**Background**

Patrol and search teams need to look over the next ridge or along a coast without calling a helicopter. They want a small fixed-wing surveillance drone that one person carries, throws and collects again. We sell it through suppliers of public-safety equipment, who expect spare parts and field repair. We build small series of unmanned aircraft. We have our own machining, sheet, printing, plastics and electronics workshops, and regular subcontractors for castings, mouldings, laminates, wire and rubber.

**Goals**

- Thrown by hand; flies and lands by itself on open ground or water, without a runway or net.
- 70 minutes in the air, cruising at about 55 km/h, with a 100 km/h dash against wind.
- Live daylight and thermal pictures, with an infrared illuminator. The camera should reach every bearing, from the horizon to straight down.
- Payload up to 340 g, including its mounting.
- Battery changed in the field within ten minutes, with hand tools.
- A wingtip caught on landing should cost a cheap part, not a wing.

**Constraints**

- 100 aircraft a year.
- Take-off mass at most 2.2 kg.
- Wingspan at most 1.05 m. Taken apart for a rucksack, no piece longer than 600 mm.
- Manoeuvres to 4 g; touchdown sinking at up to 2 m/s, without harm to the camera.
- Rain, sand and salt water. After ditching it floats upright until collected, in fresh water too.
- Battery at most 100 Wh, so that it may travel in a passenger cabin. It must suit the teams' chargers: four lithium-ion cells in series, XT60 connector.
- Structural parts, without motors, cameras and electronics, at most €1,200 per aircraft, with tooling recovered in the first year.

The designer's answer:

**Seventy minutes from less than 100 Wh**

The battery limit settles more than any other line, so I start there. An 18650 cell of 3.6 V and 3 Ah holds 10.8 Wh. The charger wants four in series, so I can have four, eight or twelve cells. Twelve make 130 Wh, which is barred; eight make 86.4 Wh. If the aircraft averages 70 W, that is 86.4 / 70 = 1.23 h, or 74 minutes to empty. The margin is thin, so drag and mass matter everywhere.

I calculate with 1.8 kg, a weight of 17.7 N. At 55 km/h the dynamic pressure is about 143 Pa, and a lift coefficient near 0.8 asks for 0.155 m² of wing.

One wing of that area at the span limit has a mean chord of 150 mm. It would work, but it needs a tailplane as a further set of shapes, and the heavy battery and camera must sit close to that one wing. I choose two wings in tandem, 914 mm across without the fins. All four panels have one plan and section: 404 mm from root to tip, chord 108 to 88 mm. 4 × 0.404 × 0.098 gives 0.158 m². The camera hangs under the front wing and the battery between the two, and four skin tools serve eight skins, which the cost aim likes. The price is a narrow chord, which is less efficient at this speed.

The front wing sits low and the rear one high, out of its wake. The front incidence is 6.5° against 4.5° behind, so the front stalls first and the nose drops. I estimate the balance point at 272 mm from the nose, 15 mm ahead of the neutral point.

**Getting out of the hand**

At a lift coefficient of 0.8 in cruise, flying speed is above what an arm can give. The motor must pull from the first moment. A propeller at the tail would sweep past the thrower's arm, so it goes on the nose. A 12 x 11 folding propeller on a 700 rpm/V outrunner should give 16 N standing, 0.9 of the weight. It draws about 27 A there. At 0.0136 N m per ampere that is 0.37 N m, above the motor's continuous 0.3 but below its 0.42 peak, so full throttle at low speed is for the launch. At 8,500 rpm the 279 mm pitch advances 40 m/s, enough for a 28 m/s dash.

The blades reach 155 mm from a shaft 94 mm above the ground. They fold, and the controller parks them level for landing.

**Landing on the camera**

The camera must see all round below, so it is the lowest thing under the hull. A skid below it would block the view, and a 64 mm ball can't retract into a hull 58 mm deep. I let the ball itself land. It rolls until its windows look up and a polycarbonate shoe faces down. Two fins under the rear wingtips are the other feet.

With the ball at 153 mm, the balance point at 272 and the fins' feet near 617, the ball carries three quarters. Of 0.5 × 1.8 × 2² = 3.6 J it takes 2.7 J. Over 2 mm of flexing hull that would mean 1,350 N on average; over 12 mm it is 225 N. So the turret hangs on a hinged trailing arm under two cellular polyurethane buffers. It swings 15°, which lifts the ball 12 mm, and then meets solid ledges. I design for 400 N at the end of the stroke.

The arm is 3 mm 6061 plate. Sliding at a friction of 0.5 is its worst case: about 6.7 N m on the 43 mm left beside the spindle's hole, or 103 MPa, where 6061-T6 yields at about 240.

Pan and tilt use frameless 20 x 5 motors without gears, which have no backlash. The ball is balanced, so they work against seals and gusts only. I count on 0.012 N m, which is optimistic for that size: it must be measured against the seals' drag, and a longer motor found if it falls short. Leads run through the hollow pan spindle, so stops limit pan to ±171°. A slip ring would remove the limit, but adds cost and another thing to seal.

**Wings that come off**

Each front panel carries 17 N net at 4 g, acting 187 mm out from the joint: 3.2 N m. The spar is a bought 6 mm square carbon tube with a 4 mm bore. 3,180 × 3 / 95 gives 100 MPa, modest for pultruded carbon. It reaches 36 mm into the root, in an aluminium sleeve. A steel pin sets the incidence, and an electrical plug mates in the same push. One nylon M2.5 screw holds the panel in. It takes no lift, and shears at about 150 N along the spar. A caught tip pulls mainly backward, though, and bends the spar in its sleeve.

Foam cores under 0.5 mm vacuum-formed polycarbonate make the panels. Moulded carbon skins would be stiffer, but the hand work eats the cost aim. Front and rear flaps move against each other for pitch, left against right for roll, so the fins need no rudders. At 100 km/h the full dynamic pressure on a 280 x 44 mm flap is 5.8 N at mid-chord, 0.13 N m. The servo and its 13:18 linkage give 0.2 continuously. The hinge is a fabric strip on top; rod and horn lie underneath.

**A hull that may fill**

Sealing the whole hull means sealing a 226 x 79 mm battery opening and a moving turret. I let it flood and drain, seal each module by itself, and float it on foam in wings, nose, sides and back. The side and nose foam lies forward so that it floats level.

The hull is blown in polycarbonate, 0.9 mm, in a mould that parts at the thrust line. This gives a closed shell without a seam to bond, for one mould shared by the first year's 100 hulls. Five shallow beads stiffen the back. The neck blows thicker, so it is counterbored to 36.5 mm to seat the motor's firewall square.

Mounts, root blocks, ribs and cases are printed in ASA: too few for moulds, and some of them open to sunlight. The front mount is printed standing on its nose, so that its webs are loaded along the layers. Plates are laser-cut; spindles, housings and hub parts are turned or milled. Motors, servos, cameras, radio, bearings and connectors are bought.

**Leads and order of work**

The heavy supply leads run along the left, turret and most signal leads along the right. All loads at their peak take 37 A, and the cells can give 60 A. One switch disarms the propeller and leaves the servos live; the other cuts everything. Turret, front and rear looms each have a latching connector, and the turret's lead keeps a 70 mm loop for service.

Floats, saddle and walls go into the hull first, then motor and front mount, avionics box, turret, battery and hatch. The panels plug in next, and the propeller goes on last. To change the battery, six hatch screws and two battery screws come out, and a wire bail pulls the pack off its plug.

**Check against the brief**

- Mass 2.2 kg: met by calculation, to be weighed. I calculate with 1.8 kg; adding up the pieces comes nearer 1.97 kg, or 2.05 kg with a full payload, which costs endurance and leaves 0.15 kg, also for the extra foam.
- Payload 340 g: the mount is rated for it, to be tested; the fitted turret and arm use about three quarters.
- 70 minutes: missed by calculation, to be tested; the 4 minutes in hand at 1.8 kg go on the extra mass. If power grows with mass, 1.97 kg takes 70 × 1.97 / 1.8 = 77 W and flies 68 minutes; 2.05 kg flies 65. Either 150 g must come off, or eight cells of 3.3 Ah be found that still give the peak current, 37 / 2 = 18.5 A each, which few so full do. Either alone only just brings the full payload to 70 minutes, so cruise power must be measured first, and it may take both.
- Hand launch, automatic flight, cruise and dash: to be tested.
- Span: met, 932 mm over the fins, of 1,050. Longest piece: met, the hull with its spinner and rear wing roots at about 520 mm, of 600.
- Battery: met, 86.4 Wh of 100, four in series, XT60. For the cabin the pack must also pass the UN 38.3 tests.
- Live day and thermal pictures with illuminator: fitted; the link is to be tested.
- Every bearing: missed. The controller stops the pan at ±170°, which leaves 20° astern less the lens's field; to look there, it tilts the ball on past straight down and turns the picture over. The tilt covers horizon to straight down, but ahead the camera looks through the propeller's disc down to about 35°, and front wingtips and fins mask bits of the horizon. Whether the other gaps will do, as a turn of the aircraft uncovers them, is a question for the buyer.
- 4 g: the spar meets it, with 100 × 2.05 / 1.8 = 114 MPa at full payload, of some 1,000 for pultruded carbon; the printed roots are to be load-tested.
- 2 m/s touchdown: missed with a full payload, as the ball takes 0.75 × 0.5 × 2.05 × 2² = 3.1 J and the buffers 3 J. Firmer ones are needed, and then to be tested. It relies on the propeller being parked level: a folded blade stops at 40° and still reaches 125 mm from the shaft.
- Floating upright: to be tested with the fitted turret, with an estimated 0.37 kg of reserve; missed in fresh water with a full 340 g payload, which leaves no righting moment. More foam must go in high under the back; its size and place are to be worked out for righting and level trim.
- Rain, sand and salt: to be tested. In salt water the carbon spars corrode their aluminium sleeves where the anodising wears, so the spar ends need an insulating coat.
- Caught wingtip: not shown, and to be tested. The load that breaks spar or root has to be worked out; if it comes before the screw shears, the joint must let the panel swing back.
- Ten-minute battery change: to be tested.
- Spares and field repair: panels, fins, blades and turret unscrew; the spares list is still to be drawn up.
- Cost and tooling: not costed. Parts, with a hundredth of each tool, must be priced against the €1,200 before release. Shared skin tools, printed parts and the one-piece hull serve them, at 100 a year.

**Not yet in the model that follows**

- Less mass, fuller cells or both: holds up release.
- Extra foam: holds up release.
- Firmer landing buffers: hold up release.
- An insulating coat on the spar ends, thin enough for the 0.1 mm of play in their sleeves: holds up release.
- A wing joint that lets a caught panel swing back: waits for the load that breaks spar or root.
- The gaps in the view ahead and along the horizon: turret and propeller wait for the buyer's answer.

design.py (build123d, millimetres) builds the pieces and their assembly, and ends with product, the parts list, where each made piece names the folder of its shop programs. Its other words: bodies: what moves as one, the first standing still; joins: how the copies of a body hold; joints: a tree, each at 0 in the pose drawn; stops: copies that meet at the end of a range; loops: pins that close a linkage; cables: drawn only; order: each copy with the way it comes from, and how far; show: about six seconds of the product at work; bends: pressed aside as the other moves; yearly: how many are made in a year; spec: the ratings, loads, sizes and flows of such a product; drives: what moves each axis; tools: tool points with their payload; balances: it walks, flies, swims or balances. Part 1 of 4:

FILE: design.py
"""A hand-launched tandem-wing reconnaissance aircraft. x runs aft from the spinner, y to the right wing."""

import functools
import math

from build123d import *


LEFT, RIGHT = -1, 1
GLUE = 0.1  # bond line
LEAD_IN = 0.3
CLEAR = {1.6: 1.8, 2: 2.4, 2.5: 2.9, 3: 3.4}  # clearance holes
TAP_PILOT = 1.75  # for 2.2 thread-forming screws
INSERT_LENGTH, INSERT_HOLE = 4, {2.5: 3.4, 3: 3.9}  # knurled heat-set inserts, 3.5 and 4 across

# Hull
THRUST_Z = 94
HULL_WIDTH, HULL_WALL, HULL_EDGE = 95, 0.9, 4
BELLY_X, BELLY_Z, BELLY_SLOPE, BELLY_LENGTH = 194, 65.3, 2.75, 238
CHIN = [(165, 66.2), (135, 70), (110, 74.7), (92, 79), (79, 83)]
NOSE_X, NOSE_R, NOSE_ARC = 65.5, 10, 50
BACK = [(76, 106.9), (86, 111.5), (100, 115.6), (120, 119.4), (146, 122.1), (185, 123.3), (245, 122.3), (300, 119.3), (350, 115.2), (400, 109.9), (455, 103.8)]
TAIL_X, TAIL_R, TAIL_TOP_SLOPE, TAIL_BOTTOM_SLOPE = 499, 4.8, 6.5, 14
NECK_D, NECK_FROM, NECK_TO, NECK_RUN_OUT, NECK_BLEND = 38, 47, 74, 11, 3
NECK_BORE, NECK_STOCK = 36.5, 0.4  # the neck blows thicker than the body, by this much at least, and is counterbored
ARCH = [(96, 72), (103, 78.8), (109, 82.4), (115, 86.2), (122, 88), (129, 85.6), (135, 78), (139, 66)]
GROOVE_PITCH, GROOVE_WIDTH, GROOVE_DEPTH = 17.7, 3.6, 0.7
GROOVE_FROM, GROOVE_SHORT_FROM, GROOVE_TO = 80, 131, 401
RECESS_X, RECESS_Z, RECESS_SLOPE, RECESS_LENGTH, RECESS_WIDTH, RECESS_R = 102, 112.1, 12, 40, 48, 4
NOSE_PLATE, NOSE_PLATE_T, NOSE_SCREWS = (36.5, 37), 0.8, (27, 25)
NOSE_WINDOW, NUT_STRIP, CONTROLLER_SIZE = (21, 33), (5, 31, 2), (20, 32, 10)
BAY_FROM, BAY_TO, BAY_WIDTH, WINDOW_R = 6, 232, 79, 4  # along the belly
WELL_FROM, WELL_TO, WELL_R = 100, 188, 41  # opening for the wing mount, rounded out at the back about the pan axis
OUTLET_XS, OUTLET_SIZE = (440, 451), (7, 50)  # cooling air leaves under the tail
SWITCH_X, SWITCH_ZS, SWITCH_D, SWITCH_LENGTH, SWITCH_GUARD = 190, (107, 91), 8, 12, (13, 3)  # power and arming
PANEL_NUT, FINE_PITCH = (8, 10, 2), 0.75  # thread, flats, height

# Belly hatch
HATCH_WIDTH, HATCH_T, HATCH_EDGE, GASKET_FREE, GASKET_FITTED, HATCH_SPACER_D = 94, 0.8, 0.2, 1.5, 1, 4.5
LUG_STATIONS, LUG_Y, FRONT_LUG_X = (16, 93, 221), 42.8, 154
LUG_LENGTH, LUG_HEIGHT, LUG_SCREW_PITCH, LUG_SCREW_Z = 16, 11.5, 10, 8
TAB_T, TAB_WIDTH, TAB_FOOT, TAB_LIP = 0.5, 12, 9, 4
WEEP_D, WEEP_STATIONS, WEEP_Y = 4, (10, 150), 32

# Wing panel: u aft from the root's leading edge, v outboard, w up from the flat underside
ROOT_Y, PANEL_SPAN, ROOT_CHORD, TIP_CHORD, SWEEP = 53, 404, 108, 88, 16.3
FRONT_X, FRONT_Z, FRONT_INCIDENCE, FRONT_DIHEDRAL = 94.6, 72.4, 6.5, -3
REAR_X, REAR_Z, REAR_INCIDENCE, REAR_DIHEDRAL = 408, 99, 4.5, 0.5
FOIL_NOSE, FOIL_TAIL = 0.053, 0.013  # heights in chords
FOIL_UPPER = [(0.006, 0.07), (0.025, 0.089), (0.07, 0.111), (0.14, 0.128), (0.25, 0.135), (0.37, 0.127), (0.5, 0.107)]  # straight from there on
FOIL_LOWER = [(0.006, 0.038), (0.025, 0.023), (0.07, 0.01), (0.15, 0.002), (0.25, 0)]
SKIN_T, FLAP_SKIN_T, SKIN_JOINT, CORE_BOND = 0.5, 0.4, 0.2, 0.05
SEAM_V, SEAM_GAP, RIB_T = 19, 0.3, 6
CORE_TAIL = 0.93  # where foam and tip rib end, in chords
HINGE_AT, HINGE_GAP, FLAP_FROM, FLAP_TO, FLAP_END_GAP, FLAP_BEVEL = 0.56, 0.8, 25, 305, 1.6, 28
STRIP_WIDTH, STRIP_T, STRIP_MARGIN, STRIP_BEND_R = 9, 0.3, 2, 10
LEFT_FLAP_UP = 8
SPAR_AT, SPAR_W, SPAR_SIZE, SPAR_BORE = 0.16, 4.9, 6, 4
SPAR_IN, SPAR_OUT = 36, 388  # from the seam, along the spar
SLEEVE_SIZE, SLEEVE_FROM, SLEEVE_LENGTH, SPAR_PLAY, PIN_PLAY = 7, 1.5, 35, 0.1, 0.3  # the spar's socket
PLUG_OFFSET, PLUG_D, SOCKET_D, SOCKET_LENGTH, PIN_OFFSET, PIN_D, PIN_LENGTH = 17, 5, 6.5, 10, 32, 2.5, 16  # aft of the spar
GROMMET_D, GROMMET_FLOOR, LOOM_D = 8, 0.8, 7  # the socket floats in rubber, and passes the root's duct
LATCH_OFFSET, LATCH_WIDTH, LATCH_LENGTH, LATCH_SCREW_IN, SHEAR_HEAD_D, DUCT_WIDTH, DUCT_ROOF = 8.4, 7, 11, 6.5, 4.9, 3, 7.5
TIP_CAP, TIP_CANT, TIP_HOLES = 0.5, 3.5, [(17.5, 5.8), (45, 5)]
FIN_T = 1.5
FIN_CROWN = [(-1, 4), (3, 10), (12, 13.1), (25, 13.8), (45, 12.7), (67, 9.8), (90, 5.8)]
FIN_CORNERS = [(112, 1.5, 10), (110, -85.5, 14), (20, -82.5, 9)]  # u, w, radius

# Rear root block and saddle
TONGUE_FROM, TONGUE_TO, TONGUE_FRONT_H, TONGUE_REAR_H, TONGUE_EDGE, CENTRE_GAP = -1.5, 47, 16.8, 15.4, 5, 0.4
ROOT_SCREWS = [(u, y) for u in (6, 37) for y in (7.7, 28)]
ROOT_SCREW_SEAT, ROOT_CABLE, ROOT_CABLE_D = 11, (22, 18), 8
STUB_FROM, BLOCK_WALL, SADDLE_T, SADDLE_WIDTH, SADDLE_RIB = -4.5, 1.4, 5.5, 68, (5, 12)
BLOCK_WEB = 4  # the tongue's front and rear walls carry the panel's bending to the screws
RECEIVER_SIZE, RECEIVER_U, RECEIVER_W, TRAY_WALL = (24, 24, 3), 56, -8.1, 1  # in the tail, far from the motor's current

# Servo drive, from the hinge line at the horn
HORN_V, HORN_T, HORN_TAB, HORN_TAB_H, ARM_R = 78, 1.5, (9, 20), 4.6, 13
SERVO_X, SERVO_SIZE, SERVO_NOSE, SERVO_GAP = -25, (23.5, 17.5, 8), 6, 3
FRAME_FROM, FRAME_TO, FRAME_LENGTH, FRAME_ROOF, COVER_T, COVER_SCREW_Y = -34.5, -5.5, 40, 0.8, 0.8, 17.2
ROD_D, ROD_BEND_R, ROD_LEG, ROD_HOLE = 1.5, 2.25, 2.8, 1.6

# Propeller drive
MOTOR_D, MOTOR_LENGTH, MOTOR_FRONT, SHAFT_D, SHAFT_LENGTH = 35, 36, 35, 4, 16.5
MOTOR_PITCHES, MOTOR_TURN = (19, 25), 45  # two pairs of M3, turned clear of the neck's run-out
FIREWALL_T, FIREWALL_SKIRT, FIREWALL_BORE, FIREWALL_HOLE, VENT_R, VENT_D = 2.5, 8, 33, 8, 11.5, 8
INLET_R, INLET_D, INLET_COUNT = 12, 6, 6  # cooling air passes the backplate
SPINNER_D, SPINNER_BASE, SPINNER_TIP, SPINNER_NOSE_R, SPINNER_WAIST = 40, 31, 1, 2.9, (16, 13.3)
RING_TO, RING_BORE, RING_WEB, SPIGOT_D, SPIGOT_LENGTH, HUB_D = 41, 37.4, 2, 34, 2, 14
COLLET_D, COLLET_TIP, CONE_FROM, CONE_TO, CONE_ANGLE, SLIT_WIDTH, SLIT_FROM = 8, 8.5, 26, 34, 10, 0.8, 22
PIVOT_X, PIVOT_R, YOKE_T, YOKE_WIDTH, BLADE_ROOT, BLADE_BORE, BLADE_HEEL = 20, 18.5, 8, 14, 8, 3.05, 4.5
BLADE = [(27, 9, 10, 5.5), (33, 14, 28, 4.2), (42, 21, 35, 3), (62, 24, 32, 2.4), (86, 22.5, 28, 2), (110, 18.5, 25, 1.6), (134, 12.5, 22, 1.2), (148, 7, 20, 0.9), (155, 3, 20, 0.6)]  # radius, chord, pitch, thickness
PROP_ANGLE, NEAR_BLADE_FOLD, BLADE_FOLD = 1, 6, 40  # folded, a blade clears wing and turret all round
BLADE_PIN_LENGTH, BLADE_PIN_PLAIN = 20, 13

# Sensor turret
TURRET_X, BALL_R, BALL_HALF, BALL_WALL, BALL_GAP, BALL_SPLIT, BALL_FACE = 153, 32, 19, 2, 0.6, -9, -25.5
CHEEK = [(19.6, 25.6), (26, 22.8), (32, 16.5)]  # y, radius
CAP_APEX, CAP_WALL, BRIDGE_WIDTH, BRIDGE_TOP = 36.8, 1, 26, 36.5
BEARING_BORE, BEARING_D, BEARING_WIDTH, BEARING_LIP_D, SHOULDER_D = 8, 16, 5, 14, 10  # bearing 688
TORQUE_MOTOR_D, TORQUE_MOTOR_L, TORQUE_ROTOR_D, ENCODER_L = 20, 5, 12, 3
TRUNNION_FROM, TRUNNION_TO, TRUNNION_BORE, TRUNNION_FLAT = 14.5, 30, 5, 3.5
PAN_BEARING = (10, 22, 6)  # 6900: bore, outside, width
PAN_FLANGE_D, PAN_BODY_D, PAN_HEIGHT, PAN_FLANGE_T, PAN_SCREW_R = 37, 25, 27.5, 2, 16
PAN_STOP, PAN_STOP_R, PAN_STOP_AT, PAN_STOP_PIN = 171, 12.4, 60, (2, 8)
TILT_STOPS, TILT_LUG_R, TILT_LUG_YS = (-21, 271), 31.3, (12.5, 18.5)  # at the far stop the windows look up and the skid pad down
SKID_SIZE, SKID_T, SKID_SEAT, SKID_WALL = 18, 2, 28, 4  # on the ball's back
SPINDLE_FLANGE_D, SPINDLE_FLANGE_T, SPINDLE_PILOT, SPINDLE_PILOT_PLAY, SPINDLE_SCREW_R = 22, 3, 0.9, 0.2, 8
CAMERA_PLATE_X, CAMERA_PLATE_T, CAMERA_PLATE_SCREWS = 10, 1.5, [(0, 22), (0, -22)]
THERMAL, DAYLIGHT, LASER = (0, 9, 15), (-5, -10, 11), (9, -10, 6)  # y, z, window
WINDOW_T, WINDOW_RECESS = 1, 1
FRONT_SCREWS, CAP_SCREW_R = [(10.5, 23.5), (-10.5, -23.5)], 12.7

# The turret's trailing arm, which takes the landing
SEAT_Z, BASE_T, BASE_NOSE, BASE_SHOULDER, BASE_TO, BASE_PLAY = 72, 3, (116, 22), (146, 35.5), 181.5, 0.6  # corners: x, y
ARM_PIVOT_X, ARM_SWING, LEAF_SIZE, LEAF_SCREW_X, LEAF_SCREW_Y = 112, 15, (12, 36, 1.5), 8, 11
BUFFER_X, BUFFER_Y, BUFFER_D, BUFFER_FREE, BUFFER_FITTED = 170, 26.5, 18, 28, 27
REST_Y, REST_BOSS_D, REST_WASHER = 32, 7, (10, 2.7, 1)
PORTAL_BEAM, PORTAL_FOOT = (7, 14), 158
ARM_STOP_FROM, ARM_STOP_TO, ARM_STOP_Y, ARM_STOP_TOP = 152, 161, 32, 92

# Bays, along the belly from its front end
WALL_STATIONS, WALL_ZONE, WALL_WEB, WALL_FOOT = (10.5, 64.5, 212.5), 7.6, 1.2, 4
WALL_WIDTH, WALL_FLANGE, EAR_T = 74, 1.5, 2
WALL_POST, WALL_SLOT, TENON_WIDTH, TENON_Y = 18, (18.3, 33), 4, 42
BOX_STATION, BOX_SIZE, BOX_WALL, BOX_SCREWS, BOX_EAR_Y, LID_T, BOX_COLLAR_D = 37.5, (45, 78, 38), 1.2, (37, 70), 14, 1.5, 5.2
BOARD_SIZE, BOARD_R, BOARD_T, BOARD_HOLES, BOARD_HOLE_D, BOARD_BOSS, BOARD_SPACER = (39, 60), 2, 1.6, 30.5, 3.2, 6, 10
SUPPLY_PAD_X, SUPPLY_PAD_YS, SUPPLY_HOLE_D, SOCKET_HEIGHT = 13, (-27, -21.5), 3, 3.6  # plus and minus
POWER_SOCKETS = {"autopilot": (-6, 26), "radio": (11.8, 26), "turret": (-5, 19.2), "switches": (6.6, 19.2)}
AUTOPILOT_SOCKETS = {"left front servo": (-13.5, 26), "right front servo": (-4.5, 26), "left rear servo": (4.5, 26), "right rear servo": (13.5, 26), "throttle": (-5, 19.2),
                     "turret": (5.5, 19.2), "power": (0, 12.4), "radio": (15.5, 0), "receiver": (0, -26)}
BOX_PORT_Z, BOX_LOW_PORT_Z, SUPPLY_PORT_D, SIGNAL_PORT_YS, SIGNAL_PORT_D = 21, 10.5, 4, (21, 27), 4.5
ANTENNA_SIZE, ANTENNA_Y, ANTENNA_PORT, VENT_HOLE_D = (36, 12, 0.3), 31, (-10, 34.5), 3
RADIO_SIZE, RADIO_SCREWS = (34, 50, 8), (26, 42)
PACK_STATION, PACK_SIZE, PACK_WALL, PACK_FLOOR, PACK_LID = 138.5, (139, 77.4, 24), 1.2, 1, 0.8
CELL_D, CELL_LENGTH, CELL_PITCH, STRAP_T, STRAP_HEIGHT = 18.4, 65, 18.7, 0.3, 10
CRADLE_XS, CRADLE_WIDTH, CRADLE_D = (-54, -12, 12, 54), 4, 18.75  # for 18650 cells, which go up to 18.6
POWER_PLUG, POWER_PLUG_STATION, POWER_PLUG_Y = (8, 16), 94, -24.5  # XT60
PACK_KEY_Y, PACK_VENT, SHROUD_T = 12, (30, 6), 1.3  # the rear ear stands off centre, so that the pack fits one way round
BAIL_WIDTH, BAIL_LENGTH, BAIL_DROP, BAIL_END, BAIL_EYE = 26, 30, 1.1, 5, 4
FLOAT_SIZE = (60, 76, 10)
SIDE_FLOAT_TO, SIDE_FLOAT_T, NOSE_FLOAT_TO, NOSE_FLOAT_T = 270, 6, 120, 20  # rear ends in x, and thicknesses
NOSE_FLOAT_INSET, FLOAT_PLAY, SWITCH_ROOM = 2, 1, 16
HARNESS_D, HARNESS_SOCKET_L, HARNESS_PLUG_L = 9, 10, 9

# Places
FRONT_WING = Pos(FRONT_X, ROOT_Y, FRONT_Z) * Rot(FRONT_DIHEDRAL, 0, 0) * Rot(0, FRONT_INCIDENCE, 0)
SADDLE = Pos(REAR_X, 0, REAR_Z) * Rot(0, REAR_INCIDENCE, 0)
REAR_ROOT = SADDLE * Pos(0, ROOT_Y, 0)
REAR_LIFT = Pos(0, 0, -0.3) * Rot(REAR_DIHEDRAL, 0, 0)
REAR_WING = REAR_ROOT * REAR_LIFT
BELLY = Pos(BELLY_X, 0, BELLY_Z) * Rot(0, -BELLY_SLOPE, 0)
RECESS = Pos(RECESS_X, 0, RECESS_Z) * Rot(0, -RECESS_SLOPE, 0)
TURRET = Pos(TURRET_X, 0, BALL_R)
THRUST = Pos(0, 0, THRUST_Z)
ALONG_X, ALONG_Y, OVER = Rot(0, 90, 0), Rot(-90, 0, 0), Rot(180, 0, 0)
SWITCHES = [Pos(SWITCH_X, HULL_WIDTH / 2, z) * ALONG_Y for z in SWITCH_ZS]
FRONT_HARNESS, REAR_HARNESS = Pos(181.5, 8, 103) * OVER, BELLY * Pos(86, 27, 34) * Rot(0, -90, 0)  # z toward the avionics box
BASE = (Align.CENTER, Align.CENTER, Align.MIN)
HANGING = (Align.CENTER, Align.CENTER, Align.MAX)


def tan(degrees):
    return math.tan(math.radians(degrees))


def polar(radius, degrees):
    return Vector(radius * math.cos(math.radians(degrees)), radius * math.sin(math.radians(degrees)))


def point(place, *xyz):
    return (place * Pos(*xyz)).position


def way(place, *xyz):
    return (point(place, *xyz) - place.position).normalized()


def hand(place, side):
    """A place on the right side, or its mirror image on the left."""
    flip = lambda v: Vector(v.X, side * v.Y, v.Z)
    return Plane(flip(place.position), flip(way(place, 1, 0, 0)), flip(way(place, 0, 0, 1))).location


def turned(side):
    """A flat piece serves on the left side turned over."""
    return OVER if side == LEFT else Location()


def corners(length, width):
    return [(i * length / 2, j * width / 2) for i in (-1, 1) for j in (-1, 1)]


def block(x0, x1, y0, y1, z0, z1, place=Location()):
    return Solid.make_box(x1 - x0, y1 - y0, z1 - z0, Plane(place * Pos(x0, y0, z0)))


def bore(d, a, b, place=Location()):
    a, b = point(place, *a), point(place, *b)
    return Solid.make_cylinder(d / 2, (b - a).length, Plane(a, z_dir=b - a))


def spun(outline, axis=Axis.Z):
    """A solid of revolution from (radius, height) corners about z, or (x, radius) corners about x."""
    with BuildPart() as part:
        with BuildSketch(Plane.XZ):
            Polygon(*outline, align=None)
        revolve(axis=axis)
    return part.part


def smooth(points, start, end):
    """A fair curve through the points, leaving and arriving along start and end."""
    points, steps = [Vector(p) for p in points], [0]
    for a, b in zip(points, points[1:]):
        steps.append(steps[-1] + (b - a).length)
    return Edge.make_spline(points, [Vector(start).normalized(), Vector(end).normalized()], parameters=steps, scale=False)


def beside(edge, distance):
    """The curve that runs so far to the right of an edge of the xy plane."""
    at = lambda t: edge @ t + (edge % t).cross(Vector(0, 0, distance))
    if not distance:
        return edge
    if edge.geom_type == GeomType.LINE:
        return Edge.make_line(at(0), at(1))
    if edge.geom_type == GeomType.CIRCLE:
        return Edge.make_three_point_arc(at(0), at(0.5), at(1))
    return smooth([at((k / 30) ** 1.5) for k in range(31)], edge % 0, edge % 1)


def ring(outer, inner, length):
    return spun([(inner / 2, 0), (outer / 2, 0), (outer / 2, length), (inner / 2, length)])


# ---------------------------------------------------------------- hull

@functools.cache
def side_edges():
    """The hull from the side: a thick aerofoil with a flat belly."""
    flat = lambda v: (v.X, v.Z)
    front, rear, slope = flat(BELLY.position), flat(point(BELLY, BELLY_LENGTH, 0, 0)), polar(1, BELLY_SLOPE)
    tail = Vector(TAIL_X, THRUST_Z)
    top, bottom = tail + polar(TAIL_R, 90 - TAIL_TOP_SLOPE), tail + polar(TAIL_R, TAIL_BOTTOM_SLOPE - 90)
    chin, brow = (Vector(NOSE_X + NOSE_R, THRUST_Z) + polar(NOSE_R, 180 + k * NOSE_ARC) for k in (1, -1))
    return [smooth([front, *CHIN, chin], -slope, polar(1, 90 + NOSE_ARC)), Edge.make_three_point_arc(chin, (NOSE_X, THRUST_Z), brow),
            smooth([brow, *BACK, top], polar(1, 90 - NOSE_ARC), polar(1, -TAIL_TOP_SLOPE)), Edge.make_three_point_arc(top, tail + Vector(TAIL_R, 0), bottom),
            smooth([bottom, rear], -polar(1, TAIL_BOTTOM_SLOPE), -slope), Edge.make_line(rear, front)]


@functools.cache
def side_outline(inset=0.0):
    with BuildSketch(Plane.XZ) as outline:
        with BuildLine():
            add([beside(edge, inset) for edge in side_edges()])
        make_face()
    return outline.sketch


@functools.cache
def hull_slab(inset=0.0, width=2 * HULL_WIDTH):
    with BuildPart() as part:
        extrude(side_outline(inset), amount=width / 2, both=True)
    return part.part


@functools.cache
def arch(inset=0.0):
    """The tunnel under the nose that takes the front wing's spars."""
    with BuildPart() as part:
        with BuildSketch(Plane.XZ):
            with BuildLine():
                roof = beside(Edge.make_spline([Vector(p) for p in ARCH]), -inset)
                add(roof)
                Polyline(roof @ 1, (ARCH[-1][0], BELLY_Z - 5), (ARCH[0][0], BELLY_Z - 5), roof @ 0)
            make_face()
        extrude(amount=HULL_WIDTH, both=True)
    return part.part


@functools.cache
def grooves(inset=0.0):
    """Five round beads stiffen the back; each runs out at its ends."""
    back, radius = side_edges()[2], GROOVE_WIDTH**2 / (8 * GROOVE_DEPTH) + GROOVE_DEPTH / 2
    rail = [(back @ (k / 800), back % (k / 800)) for k in range(801)]

    def bead(start):
        stations = [(start - 2, 1), (start + 2, 0.25), *((start + 7 + (GROOVE_TO - start - 14) * k / 20, 0) for k in range(21)), (GROOVE_TO - 2, 0.25), (GROOVE_TO + 2, 1)]
        spots = [(min(rail, key=lambda spot: abs(spot[0].X - x)), lift) for x, lift in stations]
        path = Plane.XZ * Edge.make_spline([p + Vector(0, 0, radius - GROOVE_DEPTH + lift).cross(tangent) for (p, tangent), lift in spots])
        return Solid.sweep(Face(Wire.make_circle(radius + inset, Plane(path @ 0, (0, 1, 0), path % 0)).rotate(Axis(path @ 0, path % 0), -90)), path)

    long, short = bead(GROOVE_FROM), bead(GROOVE_SHORT_FROM)
    return [(long if abs(k) == 2 else short).moved(Pos(0, k * GROOVE_PITCH, 0)) for k in range(-2, 3)]


@functools.cache
def hull_body(inset=0.0):
    """The hull's outer body, or the room that lies inset within it."""
    neck_r = NECK_D / 2 - inset - (NECK_STOCK if inset else 0)
    with BuildPart() as part:
        add(hull_slab(inset, HULL_WIDTH - 2 * inset))
        fillet([e for f in part.faces().filter_by(Plane.XZ) for e in f.edges()], HULL_EDGE - inset)
        with BuildSketch(Plane.XZ.shift_origin((0, 0, THRUST_Z))):
            with BuildLine():
                Polyline((NECK_TO + NECK_RUN_OUT, neck_r - 7), (NECK_TO + NECK_RUN_OUT, 0), (NECK_FROM - inset, 0), (NECK_FROM - inset, neck_r), (NECK_TO, neck_r))
                TangentArc((NECK_TO, neck_r), (NECK_TO + NECK_RUN_OUT, neck_r - 7), tangent=(1, 0))
            make_face()
        revolve(axis=Axis((0, 0, THRUST_Z), (1, 0, 0)))
        fillet([e for e in part.edges(Select.NEW) if e.geom_type == GeomType.BSPLINE], NECK_BLEND + inset)
        add(arch(inset), mode=Mode.SUBTRACT)
        add(grooves(inset), mode=Mode.SUBTRACT)
        with BuildSketch(Plane(RECESS).offset(-inset)):
            RectangleRounded(RECESS_LENGTH + inset, RECESS_WIDTH + inset, RECESS_R + inset / 2)
        extrude(amount=10, taper=-15, mode=Mode.SUBTRACT)
        with BuildSketch(Plane(SADDLE * Rot(90, 0, 0))):  # rebate for the rear root blocks
            front, rear = TONGUE_FROM - 0.3 - 0.7 * inset, TONGUE_TO + 0.3 + 0.7 * inset
            Polygon((front, -inset), (rear, -inset), (rear + 2, 20), (front - 2, 20), align=None)
        extrude(amount=HULL_WIDTH, both=True, mode=Mode.SUBTRACT)
    return part.part


def lug_pair(place):
    """Each lug's place on the belly's rim, with its y pointing outboard."""
    return [place * Rot(0, 0, turn) * Pos(0, LUG_Y, 0) for turn in (180, 0)]


def hatch_lugs():
    return [p for s in LUG_STATIONS for p in lug_pair(BELLY * Pos(s, 0, 0))]


def front_lugs():
    """On the curved chin, for the front mount."""
    chin = side_edges()[0]
    t = min((k / 2000 for k in range(2001)), key=lambda t: abs((chin @ t).X - FRONT_LUG_X))
    aft = Plane.XZ.from_local_coords(-(chin % t))
    return lug_pair(Plane(Plane.XZ.from_local_coords(chin @ t), aft, aft.cross(Vector(0, 1, 0))).location)


def lug_places():
    return hatch_lugs() + front_lugs()


def hull_holes():
    """Drilled holes, each as a place on the outer face with z pointing out, and a diameter."""
    holes = [(p * OVER, CLEAR[2.5]) for p in lug_places()]
    holes += [(p * Pos(k * LUG_SCREW_PITCH / 2, HULL_WIDTH / 2 - LUG_Y, LUG_SCREW_Z) * ALONG_Y, CLEAR[2]) for p in lug_places() for k in (-1, 1)]
    holes += [(SADDLE * Pos(u, side * y, 0), CLEAR[2.5]) for side in (LEFT, RIGHT) for u, y in ROOT_SCREWS]
    holes += [(SADDLE * Pos(ROOT_CABLE[0], side * ROOT_CABLE[1], 0), ROOT_CABLE_D) for side in (LEFT, RIGHT)]
    holes += [(RECESS * Pos(*p), CLEAR[1.6]) for p in corners(*NOSE_SCREWS)]
    return holes + [(place, SWITCH_D + 0.2) for place in SWITCHES]


def window_outline(place, start, end, width, radius):
    with BuildSketch(Plane(place)) as outline:
        with Locations(((start + end) / 2, 0)):
            RectangleRounded(end - start, width, radius)
    return outline.sketch


def turret_room(z, inset=0.0):
    """Rounds out the well's rear edge: a turret that lands panned swings its cheek up into it"""
    with BuildSketch(Plane.XY.offset(z)) as outline:
        with Locations(Pos(TURRET_X, 0) * Rot(0, 0, 180)):
            Circle(WELL_R - inset)
        with Locations((WELL_TO - WINDOW_R, 0)):
            Rectangle(WELL_R, BAY_WIDTH, align=(Align.MIN, Align.CENTER), mode=Mode.INTERSECT)
    return outline.sketch


def hull_windows():
    """The bay in the belly, the well under the nose, and the nose window, through which a key reaches the motor's screws."""
    well = window_outline(Pos(0, 0, BELLY_Z - 5), WELL_FROM, WELL_TO, BAY_WIDTH, WINDOW_R) + turret_room(BELLY_Z - 5)
    return [window_outline(BELLY, BAY_FROM, BAY_TO, BAY_WIDTH, WINDOW_R), well,
            window_outline(Pos(RECESS.position), -NOSE_WINDOW[0] / 2, NOSE_WINDOW[0] / 2, NOSE_WINDOW[1], WINDOW_R - 2)]


def hull_slots():
    """Notches in the bay's rim for the walls' tenons, and the outlets of the cooling air."""
    with BuildSketch(Plane(BELLY)) as notches:
        with Locations(*[(s, 0) for s in WALL_STATIONS[:2]]):
            SlotOverall(2 * (TENON_Y + GLUE), TENON_WIDTH + 2 * GLUE, rotation=90)
    with BuildSketch(Plane.XY.offset(BELLY_Z)) as outlets:
        with Locations(*[(x, 0) for x in OUTLET_XS]):
            SlotOverall(*OUTLET_SIZE[::-1], rotation=90)
    return notches.sketch, outlets.sketch


OUTLET_DEPTH = 16  # from the belly's lowest line


def make_hull():
    (bay, well, nose), (notches, outlets) = hull_windows(), hull_slots()
    with BuildPart() as part:
        add(hull_body())
        add(hull_body(HULL_WALL), mode=Mode.SUBTRACT)
        add(bore(NECK_BORE, (NECK_FROM - 1, 0, 0), (FIREWALL_BACK, 0, 0), THRUST), mode=Mode.SUBTRACT)  # its floor stops the firewall square
        extrude(bay, amount=3, both=True, mode=Mode.SUBTRACT)
        extrude(notches, amount=3, both=True, mode=Mode.SUBTRACT)
        extrude(well, amount=THRUST_Z - BELLY_Z + 5, mode=Mode.SUBTRACT)
        extrude(nose, amount=5, both=True, mode=Mode.SUBTRACT)
        extrude(outlets, amount=OUTLET_DEPTH, mode=Mode.SUBTRACT)
        add([bore(d, (0, 0, 1), (0, 0, -2.5), place) for place, d in hull_holes()], mode=Mode.SUBTRACT)
    return part.part


# ---------------------------------------------------------------- wing panel, drawn as the right one

def chord(v):
    return ROOT_CHORD + (TIP_CHORD - ROOT_CHORD) * v / PANEL_SPAN


def foil_point(along, high, v):
    return Vector(v * tan(SWEEP) + along * chord(v), v, high * chord(v))


BACK_SLOPE = (FOIL_UPPER[-1][1] - FOIL_TAIL) / (1 - FOIL_UPPER[-1][0])


def back_point(along, v):
    """On the straight rear part of the upper surface."""
    return foil_point(along, FOIL_TAIL + (1 - along) * BACK_SLOPE, v)


def foil_side(upper, v, inset=0.0, tail=1.0, nose_gap=0.0):
    """One side of the section at v, from the nose to tail: a spline and a straight."""
    rows = [(0, FOIL_NOSE), *(FOIL_UPPER if upper else FOIL_LOWER)]
    up = 1 if upper else -1
    points = [foil_point(*row, v) for row in rows]
    tangents = [Vector(0, 0, up), Vector(1, 0, -BACK_SLOPE * upper).normalized()]
    ways = [tangents[0], *(((b - a) / (b - a).length ** 2 + (c - b) / (c - b).length ** 2).normalized() for a, b, c in zip(points, points[1:], points[2:])), tangents[1]]
    moved = [p + Vector(t.Z, 0, -t.X) * (up * inset) for p, t in zip(points, ways)]
    moved[0] += Vector(0, 0, up * nose_gap)
    end = foil_point(tail, 0, v).X
    steps = [0]
    for a, b in zip(rows, rows[1:]):
        steps.append(steps[-1] + math.dist(a, b))
    spline = Edge.make_spline(moved, [t * chord(v) for t in ways], parameters=steps, scale=False)
    return spline, Edge.make_line(moved[-1], moved[-1] + tangents[1] * ((end - moved[-1].X) / tangents[1].X))


def closed(first, second):
    """Two sides of a section, joined at nose and tail."""
    ends = [(first[1] @ 1, second[1] @ 1), (second[0] @ 0, first[0] @ 0)]
    links = [[Edge.make_line(a, b)] if (a - b).length > 1e-6 else [] for a, b in ends]
    return Wire([*first, *links[0], *second[::-1], *links[1]])


def foil(v0, v1, inset=0.0, tail=1.0, nose_gap=0.0):
    return Solid.make_loft([closed(*(foil_side(upper, v, inset, tail, nose_gap) for upper in (True, False))) for v in (v0, v1)], ruled=True)


def plan_prism(outline, w0=-5.0, w1=25.0):
    """A prism over corners given as (chords aft, mm further aft, v)."""
    points = [foil_point(along, 0, v) + Vector(more, 0, w0) for along, more, v in outline]
    return Solid.extrude(Face(Wire.make_polygon(points)), (0, 0, w1 - w0))


def flap_bay():
    gap = -HINGE_GAP / HINGE_WAY.Y
    return plan_prism([(HINGE_AT, gap, -20), (1, 5, -20), (1, 5, FLAP_TO + FLAP_END_GAP), (HINGE_AT, gap, FLAP_TO + FLAP_END_GAP)])


def square_to(y_dir, origin, z_dir=Vector(0, 0, 1)):
    x_dir = y_dir.cross(z_dir).normalized()
    return Plane(origin, x_dir, x_dir.cross(y_dir)).location


HINGE_WAY = (back_point(HINGE_AT, PANEL_SPAN) - back_point(HINGE_AT, 0)).normalized()
FLAP_TOP = square_to(HINGE_WAY, back_point(HINGE_AT, HORN_V), (back_point(1, 0) - back_point(HINGE_AT, 0)).cross(HINGE_WAY))
HINGE = square_to(HINGE_WAY, point(FLAP_TOP, 0, 0, STRIP_T / 2))
HINGE_HEIGHT = HINGE.position.Z
SPAR = square_to(foil_point(SPAR_AT, 0, PANEL_SPAN) - foil_point(SPAR_AT, 0, 0), foil_point(SPAR_AT, 0, SEAM_V) + Vector(0, 0, SPAR_W))
PLUG_Y = -PLUG_OFFSET * way(SPAR, 1, 0, 0).Y / way(SPAR, 0, 1, 0).Y  # where the plug's axis crosses the seam
PLUG = SPAR * Pos(PLUG_OFFSET, PLUG_Y, 1.5) * ALONG_Y
PIN = SPAR * Pos(PIN_OFFSET, PLUG_Y * PIN_OFFSET / PLUG_OFFSET, 0.5) * ALONG_Y
LATCH = SPAR * Pos(LATCH_OFFSET, PLUG_Y * LATCH_OFFSET / PLUG_OFFSET - LATCH_SCREW_IN, -SPAR_SIZE / 2)  # under the tongue that the shear screw holds
FIN = Pos(PANEL_SPAN * tan(SWEEP), PANEL_SPAN + TIP_CAP, FIN_CROWN[3][1]) * Rot(90 + TIP_CANT, 0, 0) * Pos(0, -FIN_CROWN[3][1], 0)
SERVO_Z = COVER_T + SERVO_SIZE[2] / 2 - HINGE_HEIGHT
SERVO = HINGE * Pos(SERVO_X, 0, SERVO_Z)
FRAME = HINGE * Pos(0, -SERVO_GAP - SERVO_SIZE[1] / 2, COVER_T - HINGE_HEIGHT)
HORN_PIN = Vector(0, 0, SERVO_Z - ARM_R)
STRIP_LENGTH = round((FLAP_TO - FLAP_FROM) / HINGE_WAY.Y - 2 * STRIP_MARGIN)
STRIP = square_to(HINGE_WAY, back_point(HINGE_AT, (FLAP_FROM + FLAP_TO) / 2), way(FLAP_TOP, 0, 0, 1))
FILLING = SKIN_T + CORE_BOND


def handed(part, side):
    with BuildPart() as mirrored:
        add(part)
        if side == LEFT:
            mirror(about=Plane.XZ, mode=Mode.REPLACE)
    return mirrored.part


def servo_window(margin, place=FRAME):
    with BuildSketch(Plane(place * Pos((FRAME_FROM + FRAME_TO) / 2, 0, -3))) as window:
        RectangleRounded(FRAME_TO - FRAME_FROM + 2 * margin, FRAME_LENGTH + 2 * margin, 3 + margin)
    return window.sketch


def square_bar(size, y0, y1, place=SPAR):
    return block(-size / 2, size / 2, y0, y1, -size / 2, size / 2, place)


def skin(upper, side):
    with BuildPart() as part:
        sections = [closed(*(foil_side(upper, v, inset, 1, SKIN_JOINT / 2) for inset in (0, SKIN_T))) for v in (SEAM_V + SEAM_GAP, PANEL_SPAN - SEAM_GAP)]
        add(Solid.make_loft(sections, ruled=True))
        add(flap_bay(), mode=Mode.SUBTRACT)
        if not upper:
            extrude(servo_window(0.3), amount=4, mode=Mode.SUBTRACT)
    return handed(part.part, side)


def make_left_upper_skin():
    return skin(True, LEFT)


def make_right_upper_skin():
    return skin(True, RIGHT)


def make_left_lower_skin():
    return skin(False, LEFT)


def make_right_lower_skin():
    return skin(False, RIGHT)


CORE_FROM, CORE_TO, CORE_LAND = SEAM_V + RIB_T + 2 * GLUE, PANEL_SPAN - RIB_T - 2 * GLUE, 0.6
DUCT_TO = 45  # along the spar, into the servo's window


def core_plan():
    """Cut back to a land at nose and tail, and notched for the flap."""
    nose, hinge, notch = FILLING + CORE_LAND, -HINGE_GAP / HINGE_WAY.Y, FLAP_TO + FLAP_END_GAP
    return [(0, nose, CORE_FROM), (HINGE_AT, hinge, CORE_FROM), (HINGE_AT, hinge, notch), (CORE_TAIL, 0, notch), (CORE_TAIL, 0, CORE_TO), (0, nose, CORE_TO)]


def spar_slot():
    with BuildSketch(Plane(SPAR).offset(SPAR_SIZE / 2 + GLUE)) as slot:
        with Locations((0, SPAR_OUT / 2 - 5)):
            RectangleRounded(SPAR_SIZE + 2 * GLUE, SPAR_OUT + 14, 2)
    return slot.sketch


def wing_core(side):
    """Closed-cell foam, with the spar's slot, the servo's window and the lead's duct"""
    with BuildPart() as part:
        add(foil(CORE_FROM - 1, CORE_TO + 1, FILLING, CORE_TAIL + 0.01))
        add(plan_prism(core_plan()), mode=Mode.INTERSECT)
        extrude(spar_slot(), amount=-10, mode=Mode.SUBTRACT)
        add(block(PLUG_OFFSET - DUCT_WIDTH / 2, PLUG_OFFSET + DUCT_WIDTH / 2, 0, DUCT_TO, -10, DUCT_ROOF - SPAR_W, SPAR), mode=Mode.SUBTRACT)
        extrude(servo_window(1.5 * GLUE), amount=20, dir=(0, 0, 1), mode=Mode.SUBTRACT)
    return handed(part.part, side)


def make_left_wing_core():
    return wing_core(LEFT)


def make_right_wing_core():
    return wing_core(RIGHT)


RIB = Plane((0, SEAM_V + SEAM_GAP / 2, 0), (1, 0, 0), (0, 1, 0)).location


def root_rib(side):
    """Holds spar, plug and locating pin at the panel's root; its tongue takes the shear screw"""
    with BuildPart() as part:
        with BuildSketch(Plane(LATCH)):
            with Locations((0, LATCH_SCREW_IN - LATCH_LENGTH)):
                RectangleRounded(LATCH_WIDTH, LATCH_LENGTH + 3, 1.5, align=(Align.CENTER, Align.MIN))
            Circle(INSERT_HOLE[2.5] / 2, mode=Mode.SUBTRACT)
        extrude(amount=SPAR_SIZE)
        add(foil(SEAM_V + SEAM_GAP / 2, SEAM_V + RIB_T, FILLING, CORE_TAIL))
        add([flap_bay(), square_bar(SPAR_SIZE + 2 * GLUE, -10, 20), bore(PLUG_D + GLUE, (0, 0, -5), (0, 0, 15), PLUG), bore(PIN_D + GLUE / 2, (0, 0, -5), (0, 0, 15), PIN)], mode=Mode.SUBTRACT)
    return handed(part.part.moved(RIB.inverse()), side)


def make_left_root_rib():
    return root_rib(LEFT)


def make_right_root_rib():
    return root_rib(RIGHT)


def tip_rib(side):
    """Closes the panel, and takes a fin's two screws."""
    with BuildPart() as part:
        add(foil(PANEL_SPAN - RIB_T, PANEL_SPAN + 0.2, FILLING, CORE_TAIL).moved(FIN.inverse()))
        add(foil(PANEL_SPAN, PANEL_SPAN + 3).moved(FIN.inverse()))
        split(bisect_by=Plane.XY)
        with BuildSketch():
            with Locations(*TIP_HOLES):
                Circle(INSERT_HOLE[2.5] / 2)
        extrude(amount=RIB_T + 3, mode=Mode.SUBTRACT)
    return handed(part.part, side)


def make_left_tip_rib():
    return tip_rib(LEFT)


def make_right_tip_rib():
    return tip_rib(RIGHT)


def make_spar():
    with BuildPart() as part:
        with BuildSketch(Plane.XZ.offset(SPAR_IN)):
            Rectangle(SPAR_SIZE, SPAR_SIZE)
            Circle(SPAR_BORE / 2, mode=Mode.SUBTRACT)
        extrude(amount=-SPAR_IN - SPAR_OUT)
        chamfer(part.faces().sort_by(Axis.Y)[0].outer_wire().edges(), 0.5)
    return part.part


def make_spar_sleeve():
    """Drawn square tube, bonded into the root: the spar is the closest fit of the joint"""
    with BuildPart() as part:
        with BuildSketch(Plane.XZ.offset(SLEEVE_FROM)):
            Rectangle(SLEEVE_SIZE, SLEEVE_SIZE)
            Rectangle(SPAR_SIZE + SPAR_PLAY, SPAR_SIZE + SPAR_PLAY, mode=Mode.SUBTRACT)
        extrude(amount=SLEEVE_LENGTH)
    return part.part


def make_fin():
    with BuildPart() as part:
        with BuildSketch(Plane.XY.offset(-FIN_T / 2)) as outline:
            with BuildLine():
                rear, front = Vector(FIN_CORNERS[0][:2]) - Vector(FIN_CROWN[-1]), Vector(FIN_CROWN[0]) - Vector(FIN_CORNERS[-1][:2])
                add(smooth(FIN_CROWN, front, rear))
                Polyline(FIN_CROWN[-1], *(c[:2] for c in FIN_CORNERS), FIN_CROWN[0])
            make_face()
            for u, w, radius in FIN_CORNERS:
                fillet(outline.vertices().sort_by_distance((u, w))[0], radius)
            with Locations(*TIP_HOLES):
                Circle(CLEAR[2.5] / 2, mode=Mode.SUBTRACT)
        extrude(amount=FIN_T)
    return part.part


# ---------------------------------------------------------------- control surface and its drive

def flap_edge(v, depth):
    """A point of the flap's bevelled nose, so far under its upper face."""
    return back_point(HINGE_AT, v) + Vector((HINGE_GAP + depth * tan(FLAP_BEVEL)) / HINGE_WAY.Y, 0, -depth)


def flap_skin_corners(upper):
    if upper:
        front = lambda v: back_point(HINGE_AT + HINGE_GAP / HINGE_WAY.Y / chord(v), v)
        points = [front(FLAP_FROM), back_point(1, FLAP_FROM), back_point(1, FLAP_TO), front(FLAP_TO)]
    else:
        front = lambda v: flap_edge(v, back_point(HINGE_AT, v).Z)
        points = [front(FLAP_FROM), foil_point(1, 0, FLAP_FROM), foil_point(1, 0, FLAP_TO), front(FLAP_TO)]
    return [tuple(Plane(FLAP_TOP if upper else FLAP_BOTTOM).to_local_coords(p))[:2] for p in points]


FLAP_BOTTOM = square_to(Vector(HINGE_WAY.X, HINGE_WAY.Y, 0), Vector(HINGE.position.X, HINGE.position.Y, 0))
FLAP_CORE = FLAP_TOP * Pos(0, 0, -FLAP_SKIN_T - CORE_BOND) * Rot(0, 180, 0)  # lies on its upper face
HORN_SLOT = (HORN_TAB[1] - HORN_TAB[0] + 2.2, HORN_T + 0.2)


def horn_slot(w):
    with BuildSketch(Plane.XY.offset(w)) as slot:
        with Locations((sum(HORN_TAB) / 2, 0)):
            SlotOverall(*HORN_SLOT)
    return slot.sketch


def flap_skin(upper):
    with BuildPart() as part:
        with BuildSketch(Plane.XY.offset(-FLAP_SKIN_T / 2)):
            Polygon(*flap_skin_corners(upper), align=None)
        extrude(amount=FLAP_SKIN_T)
        if not upper:
            extrude(horn_slot(-1), amount=2, mode=Mode.SUBTRACT)
    return part.part


def make_flap_upper_skin():
    return flap_skin(True)


def make_flap_lower_skin():
    return flap_skin(False)


def flap_core_section(v):
    """In the core's frame: the bevel's upper edge and foot, and the tail, where both faces meet."""
    inset = FLAP_SKIN_T + CORE_BOND
    sunk = inset / way(FLAP_TOP, 0, 0, 1).Z
    corners = (flap_edge(v, sunk + 0.2), flap_edge(v, back_point(HINGE_AT, v).Z - inset), back_point(1, v) + Vector((back_point(1, v).Z - sunk - inset) / BACK_SLOPE, 0, 0))
    heights = (back_point(HINGE_AT, v).Z - sunk - (corners[0].X - back_point(HINGE_AT, v).X) * BACK_SLOPE, inset, inset)
    return [point(FLAP_CORE.inverse(), p.X, v, w) for p, w in zip(corners, heights)]


def flap_core_plan():
    """Cut back to a land at nose and tail."""
    edge = lambda along, more, v: tuple(point(FLAP_CORE.inverse(), *back_point(along + more / chord(v), v)))[:2]
    inner, outer, nose = FLAP_FROM + 0.3, FLAP_TO - 0.3, HINGE_GAP + 1
    return [edge(HINGE_AT, nose, inner), edge(CORE_TAIL, 0, inner), edge(CORE_TAIL, 0, outer), edge(HINGE_AT, nose, outer)]


def flap_core_slot():
    with BuildSketch() as slot:
        with Locations((-sum(HORN_TAB) / 2 - 1, 0)):
            SlotOverall(HORN_SLOT[0] + 2, HORN_SLOT[1])
    return slot.sketch


def flap_core(side):
    """Closed-cell foam wedge, slotted for the horn."""
    with BuildPart() as part:
        add(Solid.make_loft([Wire.make_polygon(flap_core_section(v)) for v in (FLAP_FROM - 5, FLAP_TO + 5)], ruled=True))
        with BuildSketch():
            Polygon(*flap_core_plan(), align=None)
        extrude(amount=15, both=True, mode=Mode.INTERSECT)
        extrude(flap_core_slot(), amount=15, both=True, mode=Mode.SUBTRACT)
    return handed(part.part, side)


def make_left_flap_core():
    return flap_core(LEFT)


def make_right_flap_core():
    return flap_core(RIGHT)


def hinge_strip(raised=0.0):
    with BuildPart() as part:
        with BuildSketch(Plane.XZ):
            if raised:
                with BuildLine():
                    half = STRIP_WIDTH / 2 - STRIP_BEND_R * math.radians(raised) / 2 + STRIP_BEND_R * tan(raised / 2)
                    knee = Vector(0, STRIP_T / 2)
                    FilletPolyline(knee - Vector(half, 0), knee, knee + polar(half, raised), radius=STRIP_BEND_R + STRIP_T / 2)
                trace(line_width=STRIP_T)
            else:
                Rectangle(STRIP_WIDTH, STRIP_T, align=(Align.CENTER, Align.MIN))
        extrude(amount=STRIP_LENGTH / 2, both=True)
    return part.part


def make_left_hinge_strip():
    return hinge_strip(LEFT_FLAP_UP)


def make_right_hinge_strip():
    return hinge_strip()


def make_horn():
    """Bonded into the flap's core and along its lower skin; drawn from the hinge line, x aft and y up"""
    skin, boss = -HINGE_HEIGHT - GLUE / 2, 2.8
    pin = Vector(0, HORN_PIN.Z)
    with BuildPart() as part:
        with BuildSketch(Plane.XY.offset(-HORN_T / 2)):
            with BuildLine():
                Polyline(pin + polar(boss, 135), (HORN_TAB[0] - 2, skin), (HORN_TAB[0], skin), (HORN_TAB[0], skin + HORN_TAB_H), (HORN_TAB[1], skin + HORN_TAB_H),
                         (HORN_TAB[1], skin), (HORN_TAB[1] + 4, skin), (HORN_TAB[1] + 4, skin - 1.5), pin + polar(boss, -68))
                ThreePointArc(pin + polar(boss, -68), pin + polar(boss, 210), pin + polar(boss, 135))
            make_face()
            with Locations(pin):
                Circle(ROD_HOLE / 2, mode=Mode.SUBTRACT)
        extrude(amount=HORN_T)
    return part.part


ROD_RUN = HORN_T / 2 + ROD_BEND_R + 0.1


def make_pushrod():
    """Hard-drawn wire link with a leg at each end; the first leg lies on the y axis"""
    with BuildPart() as part:
        with BuildLine() as path:
            FilletPolyline((0, -ROD_LEG), (0, ROD_RUN), (-SERVO_X, ROD_RUN), (-SERVO_X, -ROD_LEG), radius=ROD_BEND_R)
        with BuildSketch(Plane.XZ.offset(ROD_LEG)):
            Circle(ROD_D / 2)
        sweep(path=path.line)
    return part.part


def make_rod_keeper():
    return ring(3.6, ROD_D - 0.02, 1.4)


def make_servo():
    """The case, about its output axis (y), with the arm's plane at y = 0"""
    length, height, thick = SERVO_SIZE
    with BuildPart() as part:
        add(block(-SERVO_NOSE, length - SERVO_NOSE, -SERVO_GAP - height, -SERVO_GAP, -thick / 2, thick / 2))
        fillet(part.edges().filter_by(Axis.Y), 1)
        add(bore(6.5, (0, -SERVO_GAP, 0), (0, 1 - SERVO_GAP, 0)))
        add(bore(4.1, (0, 0, 0), (0, -8, 0)), mode=Mode.SUBTRACT)
    return part.part


def make_servo_arm():
    with BuildPart() as part:
        with BuildSketch(Plane.XZ):
            Circle(2.8)
            with Locations((0, -ARM_R)):
                Circle(2)
            Polygon((-2.8, 0), (-2, -ARM_R), (2, -ARM_R), (2.8, 0), align=None)
            with Locations((0, -ARM_R)):
                Circle(ROD_HOLE / 2, mode=Mode.SUBTRACT)
        extrude(amount=HORN_T / 2, both=True)
        add([bore(4, (0, 0, 0), (0, -7.95, 0)), bore(3.6, (0, 0, 0), (0, 1.8, 0))])
    return part.part


ARM_Y = SERVO_GAP + SERVO_SIZE[1] / 2  # from the servo frame's middle

COVER_SCREWS = [(-9, k * COVER_SCREW_Y) for k in (-1, 1)] + [(-31, k * COVER_SCREW_Y) for k in (-1, 1)]
SERVO_LEAD_X = -23.5


def make_servo_frame():
    """Bonded into the core; the same either way round"""
    length, height, thick = SERVO_SIZE
    with BuildPart() as part:
        extrude(servo_window(0, Pos(0, 0, 3)), amount=thick + FRAME_ROOF)
        add(block(SERVO_X - SERVO_NOSE - GLUE, SERVO_X - SERVO_NOSE + length + GLUE, -height / 2 - GLUE, height / 2 + GLUE, 0, thick + GLUE / 2), mode=Mode.SUBTRACT)
        for k in (-1, 1):
            add(block(FRAME_FROM + 1, FRAME_TO - 1.2, k * ARM_Y - 2.1, k * ARM_Y + 2.1, 0, thick), mode=Mode.SUBTRACT)
            add(block(-28.5, -12, min(0, k * 19), max(0, k * 19), 0, thick), mode=Mode.SUBTRACT)
            add(block(SERVO_LEAD_X - 2, SERVO_LEAD_X + 2, min(0, k * 25), max(0, k * 25), 0, thick - 1), mode=Mode.SUBTRACT)
        with BuildSketch():
            with Locations(*COVER_SCREWS):
                Circle(TAP_PILOT / 2)
        extrude(amount=thick - 1, mode=Mode.SUBTRACT)
    return part.part


def make_servo_cover():
    with BuildPart() as part:
        extrude(servo_window(0, Pos(0, 0, 3 - COVER_T / 2)), amount=COVER_T)
        with BuildSketch(Plane.XY.offset(-COVER_T)):
            with Locations(*COVER_SCREWS):
                Circle(CLEAR[2] / 2)
            with Locations((SERVO_X + 1.2, ARM_Y)):
                RectangleRounded(18, 2.5, 0.8)
        extrude(amount=2 * COVER_T, mode=Mode.SUBTRACT)
    return part.part


def linkage(raised):
    """For a flap raised so many degrees: the servo arm's swing, and the pushrod's place in the hinge's frame."""
    pin, shaft = point(Rot(0, -raised, 0), *HORN_PIN), Vector(SERVO_X, 0, SERVO_Z)
    reach = pin - shaft
    swing = 90 + math.degrees(math.atan2(reach.Z, reach.X) - math.acos((reach.length**2 + ARM_R**2 - SERVO_X**2) / (2 * reach.length * ARM_R)))
    eye = shaft + point(Rot(0, -swing, 0), 0, 0, -ARM_R)
    return swing, square_to(Vector(0, 1, 0), eye, (pin - eye).cross(Vector(0, 1, 0)))


SOCKET_FACE = -1.2  # from the seam


def make_wing_plug():
    """Keyed three-pole plug, along z from the seam"""
    with BuildPart() as part:
        add(spun([(0, -5), (1.5, -5), (2, -4.3), (2, 1), (PLUG_D / 2, 1), (PLUG_D / 2, RIB_T - 0.8), (0, RIB_T - 0.8)]))
        add(block(1.5, 3, -3, 3, -5, 0), mode=Mode.SUBTRACT)
    return part.part


def make_wing_socket():
    with BuildPart() as part:
        add(bore(SOCKET_D, (0, 0, SOCKET_FACE), (0, 0, -SOCKET_LENGTH)))
        with BuildSketch():
            Circle(2.05)
            with Locations((3.05, 0)):
                Rectangle(3, 6, mode=Mode.SUBTRACT)
        extrude(amount=-5.5, mode=Mode.SUBTRACT)
        add(spun([(0, SOCKET_FACE), (2.6, SOCKET_FACE), (1.5, SOCKET_FACE - 1.3), (0, SOCKET_FACE - 1.3)]), mode=Mode.SUBTRACT)
    return part.part


def make_socket_grommet():
    """Rubber cup that grips the socket and lets it follow the plug by 0.3 mm"""
    grip, outer, floor = SOCKET_D / 2 - 0.02, GROMMET_D / 2, -SOCKET_LENGTH - GROMMET_FLOOR
    return spun([(grip, SOCKET_FACE - LEAD_IN), (outer, SOCKET_FACE - LEAD_IN), (outer, floor), (2, floor), (2, -SOCKET_LENGTH), (grip, -SOCKET_LENGTH)])


# ---------------------------------------------------------------- wing roots

def stub(v0):
    """The full section at a root, up to the seam and, behind the hinge, up to the flap."""
    with BuildPart() as part:
        add(foil(v0, FLAP_FROM - FLAP_END_GAP))
        fillet(part.edges().sort_by(Axis.X)[-1], 2)
        add(plan_prism([(0, -5, SEAM_V), (HINGE_AT, -0.4, SEAM_V), (HINGE_AT, -0.4, 40), (0, -5, 40)]), mode=Mode.SUBTRACT)
    return part.part


def sleeve_seat(place=SPAR):
    return square_bar(SLEEVE_SIZE + 2 * GLUE, -SLEEVE_FROM - SLEEVE_LENGTH, 5, place)


def panel_sockets(place=Location()):
    """Room for a panel's spar, plug, pin and tongue. The shear screw seats on the tongue, and only its head stands in the root: it holds the panel in and takes no lift."""
    return [sleeve_seat(place * SPAR),
            bore(GROMMET_D + GLUE / 2, (0, 0, 3), (0, 0, -SOCKET_LENGTH - GROMMET_FLOOR), place * PLUG), bore(LOOM_D, (0, 0, 0), (0, 0, -SPAR_IN), place * PLUG),
            bore(PIN_D + PIN_PLAY, (0, 0, 3), (0, 0, -10.5), place * PIN),
            block(-LATCH_WIDTH / 2 - 0.2, LATCH_WIDTH / 2 + 0.2, LATCH_SCREW_IN - LATCH_LENGTH - 0.5, LATCH_LENGTH, -0.25, SPAR_SIZE + 0.3, place * LATCH),
            bore(SHEAR_HEAD_D, (0, 0, -4), (0, 0, 1), place * LATCH)]


def tongue_section(v, front=TONGUE_FROM, rear=TONGUE_TO, front_h=TONGUE_FRONT_H, rear_h=TONGUE_REAR_H, floor=0.0):
    with BuildSketch(Plane.XZ.offset(-v)) as section:
        Polygon((front, floor), (rear, floor), (rear, rear_h), (front, front_h), align=None)
        fillet(section.vertices().sort_by(Axis.Y)[-2:], TONGUE_EDGE)
    return section.sketch


def root_block(side):
    """Half of the rear centre section: a tongue on the hull's back, blended into the wing's root."""
    inner = CENTRE_GAP - ROOT_Y
    with BuildPart() as part:
        add(stub(STUB_FROM).moved(REAR_LIFT))
        split(bisect_by=Plane.XY)
        extrude(tongue_section(inner), amount=STUB_FROM + 0.5 - inner, dir=(0, 1, 0))
        loft([tongue_section(STUB_FROM + 0.5), tongue_section(SEAM_V - 1, 9, 56, 11.5, 10.5, 4)])
        with BuildSketch():  # cored out from below
            with Locations((TONGUE_FROM + BLOCK_WEB, inner + BLOCK_WALL)):
                RectangleRounded(TONGUE_TO - TONGUE_FROM - 2 * BLOCK_WEB, 31, 2, align=(Align.MIN, Align.MIN))
            with Locations((21.5, inner + 20)):
                RectangleRounded(TONGUE_TO - BLOCK_WEB - 21.5, 30, 2, align=(Align.MIN, Align.MIN))
            for u, y in ROOT_SCREWS:
                with Locations((u + (-3 if u < 20 else 4), y - ROOT_Y)):
                    SlotOverall(7.5 + (6 if u < 20 else 8), 7.5, mode=Mode.SUBTRACT)
        extrude(amount=TONGUE_REAR_H - 2.4, mode=Mode.SUBTRACT)
        with Locations(*[(u, y - ROOT_Y, TONGUE_FRONT_H) for u, y in ROOT_SCREWS]):
            CounterBoreHole(CLEAR[2.5] / 2, 2.5, TONGUE_FRONT_H - ROOT_SCREW_SEAT)
        add(panel_sockets(REAR_LIFT), mode=Mode.SUBTRACT)
    return handed(part.part, side)


def make_left_root_block():
    return root_block(LEFT)


def make_right_root_block():
    return root_block(RIGHT)


STUB_DOWEL = Pos(foil_point(0.42, 0, 0).X, 0, 7) * ALONG_Y


def front_stub(side):
    """The front wing's root, bonded to the mount."""
    with BuildPart() as part:
        add(stub(0))
        add([*panel_sockets(), bore(PIN_D + GLUE, (0, 0, -1), (0, 0, 5.3), STUB_DOWEL)], mode=Mode.SUBTRACT)
    return handed(part.part, side)


def make_left_front_stub():
    return front_stub(LEFT)


def make_right_front_stub():
    return front_stub(RIGHT)


# ---------------------------------------------------------------- propeller drive, about the x axis

FIREWALL_X = MOTOR_FRONT + MOTOR_LENGTH
FIREWALL_BACK, FIREWALL_D = FIREWALL_X + FIREWALL_T, NECK_BORE - GLUE
MOTOR_HOLES = [tuple(polar(MOTOR_PITCHES[k % 2] / 2, MOTOR_TURN + 90 * k))[:2] for k in range(4)]
VENTS = [tuple(polar(VENT_R, 90 * k))[:2] for k in range(4)]
INLETS = [tuple(polar(INLET_R, 360 * k / INLET_COUNT))[:2] for k in range(INLET_COUNT)]
YOKE_FROM, YOKE_TO = PIVOT_X - YOKE_T / 2, PIVOT_X + YOKE_T / 2
COLLET_CONE_R = COLLET_D / 2 + (CONE_TO - CONE_FROM) * tan(CONE_ANGLE)
COLLET_DEPTH, SPINNER_SCREW_X, SPINNER_SCREW_D = 16, 4.5, 5.3  # counterbore for an ISO 4762 M2.5 head
SPINNER_ROOM = [(SPINNER_BASE, SPIGOT_D / 2 + 0.05), (SPINNER_BASE - SPIGOT_LENGTH - 0.5, SPIGOT_D / 2 + 0.05), (YOKE_FROM, 11.5), (COLLET_TIP + 1, 7.8), (COLLET_TIP - 0.5, 4.5)]
